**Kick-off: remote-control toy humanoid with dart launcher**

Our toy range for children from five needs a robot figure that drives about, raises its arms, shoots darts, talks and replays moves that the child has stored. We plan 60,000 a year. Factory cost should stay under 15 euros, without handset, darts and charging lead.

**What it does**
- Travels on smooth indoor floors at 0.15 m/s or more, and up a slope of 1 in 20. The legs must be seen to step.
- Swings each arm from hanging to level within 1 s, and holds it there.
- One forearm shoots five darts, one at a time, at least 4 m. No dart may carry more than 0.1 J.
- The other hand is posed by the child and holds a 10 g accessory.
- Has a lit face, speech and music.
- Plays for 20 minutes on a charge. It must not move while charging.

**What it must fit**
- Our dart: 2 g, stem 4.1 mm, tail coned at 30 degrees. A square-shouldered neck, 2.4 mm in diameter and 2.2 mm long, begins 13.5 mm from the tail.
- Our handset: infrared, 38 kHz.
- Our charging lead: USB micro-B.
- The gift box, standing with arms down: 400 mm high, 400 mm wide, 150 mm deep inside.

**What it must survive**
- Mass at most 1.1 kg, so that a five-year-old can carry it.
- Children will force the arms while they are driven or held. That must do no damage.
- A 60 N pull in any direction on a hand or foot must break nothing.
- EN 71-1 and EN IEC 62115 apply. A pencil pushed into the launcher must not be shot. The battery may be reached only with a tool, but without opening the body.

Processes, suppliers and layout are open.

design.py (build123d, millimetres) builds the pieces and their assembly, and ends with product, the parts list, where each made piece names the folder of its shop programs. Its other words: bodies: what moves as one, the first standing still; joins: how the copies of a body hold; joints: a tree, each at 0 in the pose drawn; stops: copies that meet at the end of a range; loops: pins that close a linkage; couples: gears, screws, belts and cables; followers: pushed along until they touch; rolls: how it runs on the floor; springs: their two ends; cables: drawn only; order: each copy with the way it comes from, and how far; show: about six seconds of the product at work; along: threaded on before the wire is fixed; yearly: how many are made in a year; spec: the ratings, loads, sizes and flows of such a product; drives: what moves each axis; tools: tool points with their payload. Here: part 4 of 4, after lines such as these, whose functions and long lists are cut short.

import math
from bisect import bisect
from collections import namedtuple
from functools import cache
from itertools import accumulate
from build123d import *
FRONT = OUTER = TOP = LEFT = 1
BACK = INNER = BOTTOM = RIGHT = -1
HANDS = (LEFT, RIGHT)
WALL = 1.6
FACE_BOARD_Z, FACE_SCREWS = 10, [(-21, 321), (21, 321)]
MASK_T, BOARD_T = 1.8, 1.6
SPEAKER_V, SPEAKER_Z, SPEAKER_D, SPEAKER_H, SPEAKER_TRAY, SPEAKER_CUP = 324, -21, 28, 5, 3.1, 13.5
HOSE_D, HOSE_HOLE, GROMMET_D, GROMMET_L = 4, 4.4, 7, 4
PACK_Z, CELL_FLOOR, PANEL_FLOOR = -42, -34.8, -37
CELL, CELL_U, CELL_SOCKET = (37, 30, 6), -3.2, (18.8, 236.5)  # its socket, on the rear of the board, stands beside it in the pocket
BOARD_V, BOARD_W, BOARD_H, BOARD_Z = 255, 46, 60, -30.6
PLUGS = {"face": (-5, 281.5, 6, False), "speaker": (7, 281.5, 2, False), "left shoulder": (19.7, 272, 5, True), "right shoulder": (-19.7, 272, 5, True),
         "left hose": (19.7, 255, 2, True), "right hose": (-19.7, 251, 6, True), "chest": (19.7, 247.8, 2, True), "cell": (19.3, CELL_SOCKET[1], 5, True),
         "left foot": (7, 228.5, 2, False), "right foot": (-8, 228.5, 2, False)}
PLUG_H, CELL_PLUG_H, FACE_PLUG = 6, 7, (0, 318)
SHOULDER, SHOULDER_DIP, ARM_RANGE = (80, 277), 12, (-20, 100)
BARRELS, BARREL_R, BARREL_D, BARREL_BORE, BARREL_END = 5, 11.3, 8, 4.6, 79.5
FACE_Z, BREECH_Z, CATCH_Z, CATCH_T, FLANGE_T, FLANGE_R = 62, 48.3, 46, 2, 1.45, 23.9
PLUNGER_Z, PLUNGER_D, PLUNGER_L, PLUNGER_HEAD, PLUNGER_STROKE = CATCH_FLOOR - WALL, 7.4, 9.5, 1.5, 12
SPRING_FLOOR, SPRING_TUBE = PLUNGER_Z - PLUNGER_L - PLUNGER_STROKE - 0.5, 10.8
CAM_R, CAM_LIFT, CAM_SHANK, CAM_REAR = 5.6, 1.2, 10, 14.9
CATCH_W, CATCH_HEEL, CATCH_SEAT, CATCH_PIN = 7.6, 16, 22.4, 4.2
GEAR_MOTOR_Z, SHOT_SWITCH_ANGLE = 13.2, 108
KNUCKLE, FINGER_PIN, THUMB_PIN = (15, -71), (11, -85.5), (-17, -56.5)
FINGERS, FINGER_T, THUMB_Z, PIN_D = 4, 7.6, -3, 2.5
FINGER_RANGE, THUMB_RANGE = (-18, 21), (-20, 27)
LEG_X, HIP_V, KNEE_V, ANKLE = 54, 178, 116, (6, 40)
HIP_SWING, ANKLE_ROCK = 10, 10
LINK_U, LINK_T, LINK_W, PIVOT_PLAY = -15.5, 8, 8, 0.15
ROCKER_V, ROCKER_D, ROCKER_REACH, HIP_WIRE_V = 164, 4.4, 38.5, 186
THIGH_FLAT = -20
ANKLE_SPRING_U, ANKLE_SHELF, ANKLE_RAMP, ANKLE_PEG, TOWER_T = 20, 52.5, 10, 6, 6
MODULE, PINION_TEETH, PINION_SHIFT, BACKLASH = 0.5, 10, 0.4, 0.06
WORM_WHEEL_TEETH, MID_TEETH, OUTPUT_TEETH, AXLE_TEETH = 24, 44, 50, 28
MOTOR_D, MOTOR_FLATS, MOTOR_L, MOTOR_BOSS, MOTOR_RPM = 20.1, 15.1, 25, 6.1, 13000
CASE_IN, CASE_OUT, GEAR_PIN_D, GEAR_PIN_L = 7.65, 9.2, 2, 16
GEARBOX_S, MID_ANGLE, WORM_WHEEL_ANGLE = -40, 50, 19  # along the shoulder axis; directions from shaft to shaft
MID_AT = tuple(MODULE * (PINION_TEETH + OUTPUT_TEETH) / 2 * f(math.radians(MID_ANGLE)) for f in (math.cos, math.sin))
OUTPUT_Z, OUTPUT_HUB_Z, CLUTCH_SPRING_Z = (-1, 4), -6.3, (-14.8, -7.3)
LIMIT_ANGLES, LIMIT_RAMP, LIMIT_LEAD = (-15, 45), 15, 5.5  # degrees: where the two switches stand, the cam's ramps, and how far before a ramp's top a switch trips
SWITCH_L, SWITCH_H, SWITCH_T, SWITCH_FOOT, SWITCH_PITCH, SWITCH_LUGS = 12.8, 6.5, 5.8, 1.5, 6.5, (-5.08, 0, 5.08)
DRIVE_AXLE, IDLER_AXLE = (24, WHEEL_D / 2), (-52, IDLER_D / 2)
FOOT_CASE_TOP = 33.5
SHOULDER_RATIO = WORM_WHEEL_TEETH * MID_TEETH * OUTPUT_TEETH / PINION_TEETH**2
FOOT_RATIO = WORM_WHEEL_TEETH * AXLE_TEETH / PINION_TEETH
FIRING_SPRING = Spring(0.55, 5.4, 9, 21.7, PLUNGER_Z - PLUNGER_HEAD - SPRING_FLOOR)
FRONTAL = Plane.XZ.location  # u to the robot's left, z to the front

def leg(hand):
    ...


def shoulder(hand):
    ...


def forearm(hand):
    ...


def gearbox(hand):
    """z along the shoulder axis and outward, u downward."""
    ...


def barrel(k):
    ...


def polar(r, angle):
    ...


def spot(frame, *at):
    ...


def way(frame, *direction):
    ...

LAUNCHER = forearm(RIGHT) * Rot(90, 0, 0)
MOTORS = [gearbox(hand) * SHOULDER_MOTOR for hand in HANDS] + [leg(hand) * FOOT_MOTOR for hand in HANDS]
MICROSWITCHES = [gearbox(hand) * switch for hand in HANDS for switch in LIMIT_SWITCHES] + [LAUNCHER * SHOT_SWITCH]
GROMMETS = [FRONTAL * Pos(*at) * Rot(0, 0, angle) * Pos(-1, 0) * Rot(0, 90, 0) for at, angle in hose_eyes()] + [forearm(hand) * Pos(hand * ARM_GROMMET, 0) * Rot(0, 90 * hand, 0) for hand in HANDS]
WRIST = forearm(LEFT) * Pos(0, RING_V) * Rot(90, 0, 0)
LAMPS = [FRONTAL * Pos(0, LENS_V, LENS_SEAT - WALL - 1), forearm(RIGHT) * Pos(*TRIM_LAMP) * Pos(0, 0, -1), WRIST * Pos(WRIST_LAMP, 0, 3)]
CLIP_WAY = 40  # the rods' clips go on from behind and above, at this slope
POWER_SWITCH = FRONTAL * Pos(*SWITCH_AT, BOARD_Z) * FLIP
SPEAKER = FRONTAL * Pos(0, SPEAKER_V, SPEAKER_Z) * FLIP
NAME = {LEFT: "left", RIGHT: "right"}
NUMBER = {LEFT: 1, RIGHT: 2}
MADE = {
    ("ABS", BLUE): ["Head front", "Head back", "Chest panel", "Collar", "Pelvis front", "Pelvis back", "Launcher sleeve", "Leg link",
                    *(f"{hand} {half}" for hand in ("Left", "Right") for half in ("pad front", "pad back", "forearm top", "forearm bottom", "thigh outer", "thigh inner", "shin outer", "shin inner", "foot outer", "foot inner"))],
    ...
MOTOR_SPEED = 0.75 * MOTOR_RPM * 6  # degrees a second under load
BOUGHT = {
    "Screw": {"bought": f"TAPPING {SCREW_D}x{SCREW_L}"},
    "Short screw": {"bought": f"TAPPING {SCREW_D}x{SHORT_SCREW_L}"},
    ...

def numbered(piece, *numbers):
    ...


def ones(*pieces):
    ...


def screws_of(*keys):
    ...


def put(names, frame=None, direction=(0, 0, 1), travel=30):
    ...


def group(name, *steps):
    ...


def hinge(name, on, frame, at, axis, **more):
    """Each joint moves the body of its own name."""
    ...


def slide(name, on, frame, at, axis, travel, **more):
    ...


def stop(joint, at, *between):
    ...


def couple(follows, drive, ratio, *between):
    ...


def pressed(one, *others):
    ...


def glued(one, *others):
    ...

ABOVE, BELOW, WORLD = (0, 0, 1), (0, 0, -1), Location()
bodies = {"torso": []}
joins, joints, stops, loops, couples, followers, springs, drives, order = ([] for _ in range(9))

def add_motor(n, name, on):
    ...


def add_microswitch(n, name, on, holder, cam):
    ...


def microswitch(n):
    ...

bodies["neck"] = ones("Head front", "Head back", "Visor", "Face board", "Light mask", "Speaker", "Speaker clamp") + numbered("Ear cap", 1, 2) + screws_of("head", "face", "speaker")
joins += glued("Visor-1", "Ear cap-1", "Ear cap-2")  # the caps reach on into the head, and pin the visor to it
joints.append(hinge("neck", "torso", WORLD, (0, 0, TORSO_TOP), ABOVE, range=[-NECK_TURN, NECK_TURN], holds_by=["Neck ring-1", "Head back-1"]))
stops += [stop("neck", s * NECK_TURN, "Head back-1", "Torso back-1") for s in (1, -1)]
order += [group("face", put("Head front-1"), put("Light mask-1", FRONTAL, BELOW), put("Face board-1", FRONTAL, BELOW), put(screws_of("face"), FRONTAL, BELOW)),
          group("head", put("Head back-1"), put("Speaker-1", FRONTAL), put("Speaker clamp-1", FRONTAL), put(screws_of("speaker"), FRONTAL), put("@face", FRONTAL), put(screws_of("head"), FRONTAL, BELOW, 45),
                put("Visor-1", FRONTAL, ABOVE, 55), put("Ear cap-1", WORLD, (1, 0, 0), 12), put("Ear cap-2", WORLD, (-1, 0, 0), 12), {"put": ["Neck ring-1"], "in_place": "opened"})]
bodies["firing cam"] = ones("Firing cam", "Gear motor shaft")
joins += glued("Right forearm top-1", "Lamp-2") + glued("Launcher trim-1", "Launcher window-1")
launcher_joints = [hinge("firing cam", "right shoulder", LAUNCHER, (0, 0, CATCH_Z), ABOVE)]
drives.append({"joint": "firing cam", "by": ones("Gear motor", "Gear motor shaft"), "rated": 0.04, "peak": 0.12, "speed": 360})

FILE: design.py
for k in range(BARRELS):
    n, frame = k + 1, LAUNCHER * barrel(k)
    bodies[f"catch {n}"], bodies[f"plunger {n}"] = numbered("Catch", n), numbered("Plunger", n)
    # Drawn unloaded
    launcher_joints += [slide(f"catch {n}", "right shoulder", frame, (BARREL_R, 0, CATCH_Z), (1, 0, 0), (0, CAM_LIFT + 0.2)),
                        slide(f"plunger {n}", "right shoulder", frame, (BARREL_R, 0, PLUNGER_Z), ABOVE, (-PLUNGER_STROKE - 0.5, 0))]
    followers.append({"joint": f"catch {n}", "between": [f"Catch-{n}", "Firing cam-1"], "toward": -1})
    stops += [stop(f"plunger {n}", 0, f"Plunger-{n}", "Spring housing-1"), stop(f"plunger {n}", -PLUNGER_STROKE - 0.5, f"Plunger-{n}", "Spring cap-1")]
    springs += [{"copy": f"Firing spring-{n}", "from": ["right shoulder", spot(frame, BARREL_R, 0, SPRING_FLOOR)], "to": [f"plunger {n}", spot(frame, BARREL_R, 0, SPRING_FLOOR + FIRING_SPRING.fitted)]},
                {"copy": f"Catch spring-{n}", "from": ["right shoulder", spot(frame, CATCH_SEAT, 0, CATCH_Z + CATCH_T / 2)], "to": [f"catch {n}", spot(frame, CATCH_HEEL, 0, CATCH_Z + CATCH_T / 2)]}]
FIVE = range(1, BARRELS + 1)
order += [*(group(f"catch {n}", put(f"Catch-{n}"), put(f"Catch spring-{n}", LAUNCHER * barrel(n - 1), (1, 0, 0), 8)) for n in FIVE),
          group("launcher", put("Spring housing-1"), put("Firing cam-1", LAUNCHER, ABOVE, 40), *(put(f"@catch {n}", LAUNCHER) for n in FIVE), put("Barrel block-1", LAUNCHER), put(screws_of("launcher"), LAUNCHER, BELOW, 40),
                *(put(name, LAUNCHER, BELOW) for name in (numbered("Plunger", *FIVE), numbered("Firing spring", *FIVE), "Spring cap-1", screws_of("cap"), microswitch(5))),
                put("Launcher sleeve-1", LAUNCHER, ABOVE, 35), put("Launcher collar-1", LAUNCHER, ABOVE, 35), put(ones("Gear motor", "Gear motor shaft"), LAUNCHER, BELOW, 15)),
          group("trim", put("Launcher trim-1"), put("Launcher window-1", forearm(RIGHT), ABOVE, 10)),
          group("right forearm top", put("Right forearm top-1"), put("Lamp-2", forearm(RIGHT), BELOW, 35), put("@trim", forearm(RIGHT), ABOVE, 20), put(screws_of("trim"), forearm(RIGHT), BELOW, 40))]

# ---- Claw: set by hand, and held by rubber rings on the knuckle pins, one in each finger and two in the thumb
HAND = forearm(LEFT)
FOUR, THUMB_RINGS = range(1, FINGERS + 1), numbered("Claw ring", FINGERS + 1, FINGERS + 2)
bodies["fingers"], bodies["thumb"] = numbered("Finger", *FOUR) + numbered("Claw ring", *FOUR) + ones("Finger pin"), ["Thumb-1", *THUMB_RINGS]
joins += pressed("Finger pin-1", *bodies["fingers"][:FINGERS]) + glued("Wrist ring-1", "Lamp-3") + [join for half in ones("Palm top", "Palm bottom") for join in pressed(half, "Knuckle pin-1", "Knuckle pin-2")]
claw_joints = [hinge("fingers", "left shoulder", HAND, (*KNUCKLE, 0), ABOVE, range=list(FINGER_RANGE), holds_by=["Claw ring-1", "Knuckle pin-1"]),
               hinge("thumb", "left shoulder", HAND, (*THUMB_PIN, 0), ABOVE, range=list(THUMB_RANGE), holds_by=[THUMB_RINGS[0], "Knuckle pin-2"])]
stops += [stop("fingers", FINGER_RANGE[0], f"Finger-{FINGERS}", "Thumb-1"), stop("fingers", FINGER_RANGE[1], "Finger-1", "Palm bottom-1"), *(stop("thumb", at, "Thumb-1", "Palm top-1") for at in THUMB_RANGE)]
order += [group("fingers", put(f"Finger-{FINGERS}"), *[put(f"{piece}-{n}", HAND, BELOW, 10) for n in FOUR[::-1] for piece in ("Finger", "Claw ring")][1:], put("Finger pin-1", HAND, ABOVE, 35)),
          group("thumb", put("Thumb-1"), *(put(ring, HAND, BELOW, 5) for ring in THUMB_RINGS[::-1])),
          group("wrist", put("Wrist ring-1"), put("Lamp-3", WRIST, BELOW, 12)),
          group("claw", put("Palm bottom-1"), put("@fingers", HAND, ABOVE, 35), put("@thumb", HAND, ABOVE, 25), put("Palm top-1", HAND), put(screws_of("palm"), HAND, BELOW),
                put(numbered("Knuckle pin", 1, 2), HAND, ABOVE, 40), put("@wrist", WRIST, BELOW, 30))]

# ---- Shoulders: worm and two spur stages, 528 to 1, through a slip clutch
LIMITS = {LEFT: (1, 2), RIGHT: (4, 3)}  # the microswitches at the rear and forward ends of each range
for hand in HANDS:
    side, n, box, arm, lower = NAME[hand], NUMBER[hand], gearbox(hand), shoulder(hand), forearm(hand)
    Side, joint = side.title(), f"{side} shoulder"
    held = {LEFT: ones("Wrist ring", "Palm top", "Palm bottom") + numbered("Knuckle pin", 1, 2) + ["Lamp-3"] + screws_of("palm"),
            RIGHT: ones("Launcher trim", "Launcher window", "Barrel block", "Launcher sleeve", "Launcher collar", "Spring housing", "Spring cap", "Gear motor") + ["Lamp-2", "Microswitch-5", "Microswitch terminals-5"] + screws_of("launcher", "cap", "trim")
            + numbered("Firing spring", *FIVE) + numbered("Catch spring", *FIVE)}[hand]
    bodies[joint] = (ones(*(f"{Side} {piece}" for piece in ("coupling", "upper arm front", "upper arm back", "forearm top", "forearm bottom"))) + [f"Grommet-{n + 2}"] + held
                     + [f"{piece}-{n}" for piece in ("Coupling tube", "Output gear", "Thrust washer", "Clutch spring", "Clutch washer")] + screws_of(("clutch", hand), ("upper arm", hand), ("forearm", hand)))
    bodies[f"{joint} mid gear"] = numbered("Mid gear", n)
    joints += [hinge(joint, "torso", box, (0, 0, -GEARBOX_S), (0, 0, -hand), range=list(ARM_RANGE)), hinge(f"{joint} mid gear", "torso", box, (*MID_AT, 0), ABOVE)]
    joints += claw_joints if hand == LEFT else launcher_joints
    joins += pressed(f"{Side} coupling-1", f"Coupling tube-{n}")
    add_motor(n, joint, "torso")
    for end, k in zip(("rear", "forward"), LIMITS[hand]):
        add_microswitch(k, f"{joint} {end} limit", "torso", f"Shoulder case outer-{n}", f"{Side} coupling-1")
    couples += [couple(f"{joint} mid gear", joint, hand * OUTPUT_TEETH / PINION_TEETH, f"Mid gear-{n}", f"Output gear-{n}"),
                couple(f"{joint} worm wheel", f"{joint} mid gear", -MID_TEETH / PINION_TEETH, f"Worm wheel-{n}", f"Mid gear-{n}"),
                couple(f"{joint} rotor", f"{joint} worm wheel", -WORM_WHEEL_TEETH, f"Worm-{n}", f"Worm wheel-{n}")]
    springs.append({"copy": f"Clutch spring-{n}", "from": [joint, spot(box, 0, 0, CLUTCH_SPRING_Z[0])], "to": [joint, spot(box, 0, 0, CLUTCH_SPRING_Z[1])]})
    drives.append({"joint": joint, "by": [f"Motor-{n}", f"Motor shaft-{n}"], "rated": 0.15, "peak": 0.27, "speed": round(MOTOR_SPEED / SHOULDER_RATIO)})  # the peak is the clutch's; the worm holds the arm
    order += [group(f"{side} coupling", put(f"{Side} coupling-1"), put(f"Coupling tube-{n}", box, ABOVE, 55)),
              group(f"{side} gearbox", put(f"Shoulder case inner-{n}"), put(numbered("Gear pin", n, n + 4), box), put(f"@{joint} motor", box), *(put(f"{piece}-{n}", box) for piece in ("Mid gear", "Worm wheel", "Output gear", "Shoulder case outer")),
                    put(screws_of(("gearbox", hand)), box), put(f"@{side} coupling", box, ABOVE, 35), *(put(microswitch(k), box, ABOVE, 10) for k in LIMITS[hand]),
                    *(put(name, box, BELOW, 15) for name in (f"Thrust washer-{n}", f"Clutch spring-{n}", f"Clutch washer-{n}", screws_of(("clutch", hand))))),
              group(f"{side} arm", put(f"@{side} gearbox"), put(f"{Side} upper arm back-1", arm, BELOW, 50), put(f"{Side} upper arm front-1", arm, ABOVE, 50), put(screws_of(("upper arm", hand)), arm, BELOW),
                    put(f"{Side} forearm bottom-1", lower, BELOW, 40), put(f"Grommet-{n + 2}", lower, ABOVE, 10), put("@claw" if hand == LEFT else "@launcher", lower, ABOVE, 65),
                    put("Left forearm top-1" if hand == LEFT else "@right forearm top", lower, ABOVE, 45), put(screws_of(("forearm", hand)), lower, BELOW, 40))]
add_microswitch(5, "shot switch", "right shoulder", "Spring cap-1", "Firing cam-1")

# ---- Legs: the feet drive, and the legs swing after them in opposition; each shin stays upright on its parallelogram
ROCKER_PIN = LEG_X + THIGH_FLAT + WALL / 2
bodies["rocker"] = ones("Rocker")
joins += glued("Pelvis front-1", "Badge-1")
joints.append(hinge("rocker", "torso", WORLD, (0, 0, ROCKER_V), ABOVE))
wheels = []
for hand in HANDS:
    side, n, frame, out, inward = NAME[hand], NUMBER[hand], leg(hand), (0, 0, hand), (0, 0, -hand)
    Side, pair, axle = side.title(), (2 * n - 1, 2 * n), f"{side} axle"
    bodies[f"{side} hip"] = ones(f"{Side} thigh outer", f"{Side} thigh inner", f"{Side} thigh pad") + screws_of(("thigh", hand), ("thigh pad", hand))
    bodies[f"{side} link"] = numbered("Leg link", n)
    bodies[f"{side} knee"] = ones(f"{Side} shin outer", f"{Side} shin inner") + numbered("Ankle spring", *pair) + screws_of(("shin", hand))
    bodies[f"{side} ankle"] = ones(f"{Side} foot outer", f"{Side} foot inner") + [f"Foot case lid-{n}", f"Foot case base-{n}", f"Motor-{n + 2}", f"Gear pin-{n + 2}"] + screws_of(("foot case", hand), ("foot", hand))
    bodies[axle] = [f"Axle-{n}", f"Axle gear-{n}"] + numbered("Wheel", *pair) + numbered("Tyre", *pair)
    bodies[f"{side} idler"] = [f"Axle-{n + 2}"] + numbered("Idler", *pair)
    joins += pressed(f"Axle-{n}", f"Axle gear-{n}", *numbered("Wheel", *pair)) + pressed(f"Axle-{n + 2}", *numbered("Idler", *pair))
    joins += [[f"Tyre-{k}", f"Wheel-{k}", "press"] for k in pair]  # stretched on
    joints += [hinge(f"{side} hip", "torso", frame, (0, HIP_V, 0), BELOW, range=[-HIP_SWING, HIP_SWING], holds_by="load"), hinge(f"{side} link", "torso", frame, (LINK_U, HIP_V, 0), BELOW),
               hinge(f"{side} knee", f"{side} hip", frame, (0, KNEE_V, 0), BELOW), hinge(f"{side} ankle", f"{side} knee", frame, (*ANKLE, 0), BELOW, range=[-ANKLE_ROCK, ANKLE_ROCK], lifted=True),
               hinge(axle, f"{side} ankle", frame, (*DRIVE_AXLE, 0), ABOVE), hinge(f"{side} idler", f"{side} ankle", frame, (*IDLER_AXLE, 0), ABOVE)]
    add_motor(n + 2, axle, f"{side} ankle")
    stops += [stop(f"{side} hip", s * HIP_SWING, f"{Side} thigh inner-1", f"Hip rod-{n + 2}") for s in (1, -1)]
    stops += [stop(f"{side} ankle", s * ANKLE_ROCK, f"Foot case {'lid' if hand == LEFT else 'base'}-{n}", f"{Side} shin outer-1") for s in (1, -1)]
    loops += [{"between": [f"{side} link", f"{side} knee"], "at": spot(frame, LINK_U, KNEE_V, 0), "axis": [1, 0, 0]},
              {"between": [f"{side} hip", "rocker"], "type": "slot", "at": [hand * ROCKER_PIN, 0, ROCKER_V], "axis": [1, 0, 0], "along": way(WORLD, hand * (HIP_V - ROCKER_V), 0, ROCKER_PIN)}]
    couples += [couple(f"{axle} worm wheel", axle, -AXLE_TEETH / PINION_TEETH, f"Worm wheel-{n + 2}", f"Axle gear-{n}"), couple(f"{axle} rotor", f"{axle} worm wheel", WORM_WHEEL_TEETH, f"Worm-{n + 2}", f"Worm wheel-{n + 2}")]
    springs += [{"copy": f"Ankle spring-{k}", "from": [f"{side} ankle", spot(frame, u, FOOT_CASE_TOP, 0)], "to": [f"{side} knee", spot(frame, u, ANKLE_SHELF, 0)]} for k, u in zip(pair, (ANKLE[0] + ANKLE_SPRING_U, ANKLE[0] - ANKLE_SPRING_U))]
    drives.append({"joint": axle, "by": [f"Motor-{n + 2}", f"Motor shaft-{n + 2}"], "rated": 0.02, "peak": 0.035, "speed": round(MOTOR_SPEED / FOOT_RATIO)})
    wheels += [[axle, tyre] for tyre in numbered("Tyre", *pair)] + [[f"{side} idler", idler] for idler in numbered("Idler", *pair)]
    order += [*(group(f"wheel {k}", put(f"Wheel-{k}"), put(f"Tyre-{k}", frame, ABOVE, 10)) for k in pair),
              group(f"{side} drive axle", put(f"Axle-{n}"), put(f"Axle gear-{n}", frame)),
              group(f"{side} cart", put(f"Foot case base-{n}"), put(f"Gear pin-{n + 2}", frame), put(f"@{axle} motor", frame), put(f"Worm wheel-{n + 2}", frame), put(f"@{side} drive axle", frame), put(f"Axle-{n + 2}", frame),
                    put(f"Foot case lid-{n}", frame), put(screws_of(("foot case", hand)), frame),
                    *(put(name, frame, direction, 10) for k, direction in zip(pair, (ABOVE, BELOW)) for name in (f"@wheel {k}", f"Idler-{k}")), put(numbered("Ankle spring", *pair), WORLD, ABOVE, 10))]
    # Each leg is built aside in its outer halves, where every screw is in the open. The motor's lead is laid in, and its plug is passed through the inner thigh's window as that goes on.
    order += [group(f"{side} link", put(f"Leg link-{n}"), put(f"Hip rod-{n + 2}", frame, out, 60)),
              group(f"{side} thigh inner", put(f"{Side} thigh inner-1"), put(f"Hip rod-{n}", frame, out, 60)),
              group(f"{side} leg", put(f"{Side} shin outer-1"), put(f"{Side} thigh outer-1", frame, inward, 40), *(put(f"@{side} {name}", frame, inward, 70) for name in ("link", "cart", "thigh inner")),
                    put(screws_of(("thigh", hand)), frame, out), put(f"{Side} thigh pad-1", frame, out, 15), put(screws_of(("thigh pad", hand)), frame, out, 15),
                    put(f"{Side} shin inner-1", frame, inward, 50), put(screws_of(("shin", hand)), frame, inward, 45),
                    put(f"{Side} foot outer-1", frame, out, 50), put(f"{Side} foot inner-1", frame, inward, 50), put(screws_of(("foot", hand)), frame, inward, 40))]
# The finished legs are pushed into the open pelvis and clipped; their leads are laid in the notches of its seam before the back closes it.
order.append(group("legs", put("Pelvis front-1"), put("Badge-1", FRONTAL, ABOVE, 10), put("Rocker-1", FRONTAL, BELOW, 10), *(put(f"@{NAME[hand]} leg", WORLD, (hand, 0, 0), 40) for hand in HANDS),
                   *(put(numbered("Clip", *pair), WORLD, (0, *polar(1, CLIP_WAY)), 20) for pair in ((3, 4), (1, 2))), put("Pelvis back-1", FRONTAL, BELOW, 60), put(screws_of("pelvis"), FRONTAL, BELOW)))

# ---- Torso: everything is laid into its back half, and the front closes it
bodies["power switch"] = ones("Power switch lever")
joins += [[name, "Main board-1", "solder"] for name in ones("Power switch", "Charging socket")] + glued("Torso front-1", "Lamp-1", "Dot insert-1") + glued("Torso back-1", "Collar-1")
joins += pressed("Torso back-1", "Cover insert-1", "Cover insert-2") + glued("Battery cover-1", "Cell pad-1")
joints.append(slide("power switch", "torso", POWER_SWITCH, (0, 0, 4.5), (1, 0, 0), (0, 2)))
order += [group("board", put("Main board-1"), put(ones("Power switch", "Power switch lever"), FRONTAL, BELOW, 10), put("Charging socket-1", FRONTAL, BELOW, 10)),
          group("chest", put("Torso front-1"), put(ones("Lamp", "Dot insert"), FRONTAL, BELOW, 40), put("Chest lens-1", FRONTAL, ABOVE, 10), put("Chest panel-1", FRONTAL), put(screws_of("panel"), FRONTAL, BELOW, 40)),
          group("cover", put("Battery cover-1"), put(numbered("Cover screw", 1, 2), FRONTAL, BELOW, 12), put("Cover clip-1", WORLD, ABOVE, 5), put("Cover clip-2", WORLD, BELOW, 5), put("Cell pad-1", FRONTAL, ABOVE, 10)),
          put("Torso back-1"), put(numbered("Cover insert", 1, 2), FRONTAL, BELOW, 10), put("Collar-1", WORLD), put("@board", FRONTAL, ABOVE, 45), put(screws_of("board"), FRONTAL, ABOVE, 40), put(numbered("Grommet", 1, 2), FRONTAL, ABOVE, 10),
          *(put(f"@{name}", FRONTAL, ABOVE, 60) for name in ("legs", "head", "left arm", "right arm", "chest")), put(screws_of("torso"), FRONTAL, BELOW, 50),
          put(ones("Left pad back", "Right pad back"), FRONTAL, BELOW, 50), put(ones("Left pad front", "Right pad front"), FRONTAL, ABOVE, 50), put(screws_of(("pad", LEFT), ("pad", RIGHT)), FRONTAL, BELOW, 45),
          put("Cell-1", FRONTAL, BELOW, 15), put("@cover", FRONTAL, BELOW, 15)]


# ---- Wiring
WIRE_D, SIGNAL_D = 0.9, 0.6  # 26 AWG for cell and motors, 30 AWG for signals and lamps
CORES = ["red plastic", "black plastic", "yellow plastic", "white plastic", "green plastic", "blue plastic"]


def terminals(body, frame, places, direction):
    """Each is a body, a place, and the way in which its wire leaves it."""
    return [(body, Vector(spot(frame, *at)), Vector(way(frame, *direction))) for at in places]


def plug(name, *pins):
    u, v, count, upright = PLUGS[name]
    return terminals("torso", FRONTAL * Pos(u, v, BOARD_Z + BOARD_T) * Rot(0, 0, 90 * upright), [(2 * pin - count - 1, 0, PLUG_H) for pin in pins or range(1, count + 1)], ABOVE)


def via(body, frame, *places):
    return [(body, Vector(spot(frame, *at))) for at in places]


def wires(d, starts, trunk, ends, finishes=CORES, twist=0):
    """Cores that lie side by side along a trunk, from their terminals at one end to those at the other; on the way their row turns by twist degrees."""
    line, row, ribbon = [starts[0][1], *(p for _, p in trunk), ends[0][1]], starts[-1][1] - starts[0][1], []
    for (body, p), before, after in zip(trunk, line, line[2:]):
        ahead = ((p - before).normalized() + (after - p).normalized()).normalized()
        row = (row - ahead * row.dot(ahead)).normalized().rotate(Axis((0, 0, 0), ahead), twist / len(trunk)) if len(starts) > 1 else row
        ribbon.append((body, p, ahead, row))
    cores = [[start, *((body, p + row * d * (k - (len(starts) - 1) / 2), ahead) for body, p, ahead, row in ribbon), (*end[:2], -end[2])] for k, (start, end) in enumerate(zip(starts, ends))]
    return [{"d": d, "finish": finish, "through": [[body, list(p), list(ahead)] for body, p, ahead in core]} for core, finish in zip(cores, finishes)]


def hose_end(hand, inner, *cores):
    """Where cores leave a hose's sheath, inside the torso or the forearm."""
    body, frame = ("torso", GROMMETS[NUMBER[hand] - 1]) if inner else (f"{NAME[hand]} shoulder", GROMMETS[NUMBER[hand] + 1])
    return terminals(body, frame, [(*polar(1.1, 60 * core), -3) for core in cores], BELOW)


def hose(hand, *places):
    """It runs straight through both grommets; its first two places stay with the torso."""
    arm = f"{NAME[hand]} shoulder"
    near, far = (terminals(body, GROMMETS[NUMBER[hand] + k], [(0, 0, -3), (0, 0, 6)], ABOVE) for body, k in (("torso", -1), (arm, 1)))
    sheath, = wires(HOSE_D, near[1:], via("torso", WORLD, *places[:2]) + via(arm, WORLD, *places[2:]), far[1:], ["black rubber"])
    return {**sheath, "through": [["torso", list(near[0][1]), list(near[0][2])], *sheath["through"], [arm, list(far[0][1]), list(-far[0][2])]]}

def cell_lead(k, finish):
    """From the socket on the board's rear, over the cell's end and into its protection board."""
    u, v = PLUGS["cell"][:2]
    pin = v + 2.5 * (2 - k)
    return wires(WIRE_D, terminals("torso", FRONTAL, [(u, pin, BOARD_Z - CELL_PLUG_H)], BELOW), via("torso", FRONTAL, (u - 0.4, pin, -41.2), (u - 3, pin, -43.6)),
                 terminals("torso", FRONTAL, [(CELL_U + CELL[0] / 2 - 1.8, pin, CELL_FLOOR - CELL[2] + 0.65)], BELOW), [finish])


def lamp_legs(n, body):
    return terminals(body, LAMPS[n - 1], [(s * 1.25, 0, -4) for s in (1, -1)], BELOW)


def switch_lugs(n, body):
    """Normally open and common."""
    return terminals(body, MICROSWITCHES[n - 1], [(x, -4.3, SWITCH_T / 2 + 0.6) for x in SWITCH_LUGS[1::-1]], ABOVE)


# Motor rail, 3.7 V and 5 A: the 15C cell (9 A), through its protection board, a 5 A resettable fuse, and the transistor that the power switch turns on. The switch cuts all drives.
#   Its peak, with all five motors starting at once, is 4 x 0.9 + 0.7 + 0.1 for the logic + 0.3 for the sound = 4.7 A; over 0.13 ohm that leaves 3.1 V.
# Logic rail, 3.3 V and 0.15 A, from a low-dropout regulator on the motor rail: controller, sound memory, lamps, and the face board with the infrared receiver. All work down to 2.7 V.
# Cell: 5 cores (two plus, thermistor, two minus; 3 A a contact) on plug "cell", which is reached under the battery cover; a TC4056 charges it at 250 mA from the 5 V USB socket, and only while the power switch is off.
# Shoulder and foot motors: one AT8833 a side, limited to 0.9 A a motor and timed out by the controller; 2 cores each on plugs "left/right shoulder" and "left/right foot". The foot's run through hip, knee and ankle.
# Shoulder limit switches, two a side: 3 cores (rear, forward, common) on the shoulder plugs. The rear one pulls an analogue input to nought, the forward one to half.
# Launcher motor (0.15 A, 0.7 A starting, low-side transistor), shot switch (input) and launcher lamp: the 6 cores of the right hose, whose supply core has a 0.75 A resettable fuse. Wrist lamp: the 2 cores of the left hose.
# Chest lamp: plug "chest", with a loop long enough to plug it while the torso's front is held 60 away.
# Face board: 6 cores through the neck, plug "face", pin 1 to pin 1; the two plugs face each other, so the row makes half a turn. Speaker: PAM8302 amplifier, 2 cores through the neck; speech and music come from a 4 MB flash memory.
ARM = forearm(RIGHT)
cables = [
    hose(LEFT, (60, 6, 218), (87, 26, 217), (119, 40, 231), (146, 36, 245), (169, 20, 245), (178, 4, 231), (171, -3, 215)),
    hose(RIGHT, (-57, 3, 213), (-77, 12, 185), (-102, 24, 153), (-132, 30, 132), (-160, 24, 138), (-175, 9, 165), (-174, -2, 198)),
    *(core for k, colour in enumerate((0, 0, 2, 1, 1)) for core in cell_lead(k, CORES[colour])),
    *wires(SIGNAL_D, plug("face"), via("torso", FRONTAL, (-5, 284, -12), (-3, 292, -3)) + via("neck", FRONTAL, (-1, 306, -3), (0, 315, -3)),
           terminals("neck", FRONTAL, [(FACE_PLUG[0] + 1.25 * (2.5 - k), FACE_PLUG[1], FACE_BOARD_Z - 4) for k in range(6)], BELOW), twist=180),
    *wires(SIGNAL_D, plug("speaker"), via("torso", FRONTAL, (7, 284, -13), (5, 292, -6)) + via("neck", FRONTAL, (2, 306, -6), (0, 312, -10)),
           terminals("neck", SPEAKER, [(s * 1.5, 10.4, -SPEAKER_TRAY - 0.8) for s in (-1, 1)], BELOW)),
    *wires(SIGNAL_D, plug("chest"), via("torso", FRONTAL, (14, 246, -13), (8, 234, -3), (2, 226, 10), (-9, 231, 17), (-13, 244, 14), (-9, 253, 2), (0, 258, -2), (3, 262, 9), (0, 262, 19)), lamp_legs(1, "torso")),
    *wires(SIGNAL_D, plug("left hose"), via("torso", FRONTAL, (18, 252, -13), (18, 243, -5), (27, 238, 0)), hose_end(LEFT, True, 0, 3)),
    *wires(SIGNAL_D, hose_end(LEFT, False, 0, 3), via("left shoulder", HAND, (22, -3, 0), (15, -13, 0), (15, -24, 0), (18, -31, 0)), lamp_legs(3, "left shoulder")),
    *wires(SIGNAL_D, plug("right hose"), via("torso", FRONTAL, (-18, 250, -13), (-18, 243, -5), (-27, 238, 0)), hose_end(RIGHT, True, *range(6))),
    *wires(SIGNAL_D, hose_end(RIGHT, False, 0, 1), via("right shoulder", ARM, (-21, 3, 3), (-12, 8, 10), (-3, 11, 10)), terminals("right shoulder", LAUNCHER, [(s * 4, 0.9, GEAR_MOTOR_Z - 26) for s in (-1, 1)], (0, 1, 0))),
    *wires(SIGNAL_D, hose_end(RIGHT, False, 2, 3), via("right shoulder", ARM, (-22, -3, 5), (-16, -12, 17), (-11, -17, 24), (-4, -17.8, 27)),
           terminals("right shoulder", MICROSWITCHES[4], [(x, -5, SWITCH_T / 2) for x in SWITCH_LUGS[1::-1]], (0, -1, 0)), CORES[2:]),
    *wires(SIGNAL_D, hose_end(RIGHT, False, 4, 5), via("right shoulder", ARM, (-23, -6, 3), (-17, -15, 14), (-14.5, -22, 21), (-9, -28, 20.5), (-2.5, -27.5, 18.6)), lamp_legs(2, "right shoulder"), CORES[4:]),
]
SHOULDER_WIRES = {LEFT: [(19, 269, -12), (17, 261.5, 5.5), (17.5, 257.5, 16.5), (23.5, 258, 20)], RIGHT: [(-16, 266.5, -13), (-13.5, 259, -15.5), (-21.5, 256.5, -20)]}
LIMIT_WIRES = [(17, 271, -12), (16, 256, 2), (21, 241, 8), (36, 238, 8), (45, 244, 5), (50.5, 255, 3)]
PELVIS_WIRES = [(8, 226, -13), (9, 218, -5), (12, 203, -1), (21, 191, 0), (29, HIP_WIRE_V, 0)]
THIGH_WIRES = [(-1, HIP_WIRE_V, -16), (-7, 181, -11), (-7, 160, -9), (-4, 135, -7)]
SHIN_WIRES = [(-4, 100, -6), (-10, 82, -8), (-22, 62, -3)]
for hand in HANDS:
    side, n, frame = NAME[hand], NUMBER[hand], leg(hand)
    rear, forward = (switch_lugs(k, "torso") for k in LIMITS[hand])
    down_the_leg = (via("torso", FRONTAL, *((hand * u, v, z) for u, v, z in PELVIS_WIRES)) + via(f"{side} hip", frame, *((u, v, hand * z) for u, v, z in THIGH_WIRES))
                    + via(f"{side} knee", frame, *((u, v, hand * z) for u, v, z in SHIN_WIRES)) + via(f"{side} ankle", frame, (-20, FOOT_CASE_TOP + 5, 0), (-19.8, FOOT_CASE_TOP - 1, 0)))
    cables += [*wires(WIRE_D, plug(f"{side} shoulder", 1, 2), via("torso", FRONTAL, *SHOULDER_WIRES[hand]), terminals("torso", MOTORS[n - 1], [(s * 6.6, -1, -MOTOR_L - 2.6) for s in (-1, 1)], (0, -1, 0))),
               *wires(SIGNAL_D, plug(f"{side} shoulder", 3, 4, 5), via("torso", FRONTAL, *((hand * u, v, z) for u, v, z in LIMIT_WIRES)), [rear[0], forward[0], forward[1]], CORES[2:]),
               *wires(SIGNAL_D, forward[1:], via("torso", gearbox(hand), (*polar(27, sum(LIMIT_ANGLES) / 2 - 15), CASE_OUT + 8)), rear[1:], CORES[4:]),
               *wires(WIRE_D, plug(f"{side} foot"), down_the_leg, terminals(f"{side} ankle", MOTORS[n + 1], [(s * 6.6 - 0.2, 0.7 * (s > 0), -MOTOR_L - 2.8) for s in (-1, 1)], (-1, 0, 0)))]
    cables[-1]["through"].insert(-1, [f"{side} ankle", spot(MOTORS[n + 1], -5.4, 1.8, -MOTOR_L - 2.6), [0, 0, -1]])  # past the upper terminal

product = {
    "name": "Remote-control toy humanoid with dart launcher",
    "yearly": 60000,
    "pieces": {**{name: {"folder": name.lower().replace(" ", "_"), "material": material, "finish": finish} for (material, finish), names in MADE.items() for name in names}, **BOUGHT},
    "bodies": bodies, "joins": joins, "joints": joints, "stops": stops, "loops": loops, "couples": couples, "followers": followers, "springs": springs, "drives": drives,
    "rolls": {"along": [0, -1, 0], "wheels": wheels},
    "tools": [{"on": "Barrel block-1", "at": spot(LAUNCHER, 0, 0, BARREL_END), "payload_kg": 0.01},  # five darts
              {"on": "Palm top-1", "at": spot(HAND, -4, -80, 0), "payload_kg": 0.01}],
    "cables": cables,
    "order": order,
    "show": [{"move": {"roll": 40, "left hip": HIP_SWING}, "seconds": 0.7}, {"move": {"roll": 110, "left hip": -HIP_SWING}, "seconds": 1}, {"move": {"roll": 150, "left hip": 0}, "seconds": 0.7},
             {"move": {"right shoulder": 65, "left shoulder": 25, "neck": -25}, "seconds": 1}, {"move": {"firing cam": 360}, "light": True, "seconds": 1.2, "steady": True},
             {"move": {"right shoulder": 0, "left shoulder": 70, "neck": 25, "fingers": 18, "thumb": -15}, "seconds": 1}, {"move": {"left shoulder": 0, "neck": 0, "fingers": 0, "thumb": 0}, "seconds": 0.8}],
    "spec": {"size": [315, None, 360], "grams": 1020, "volts": 3.7},
}
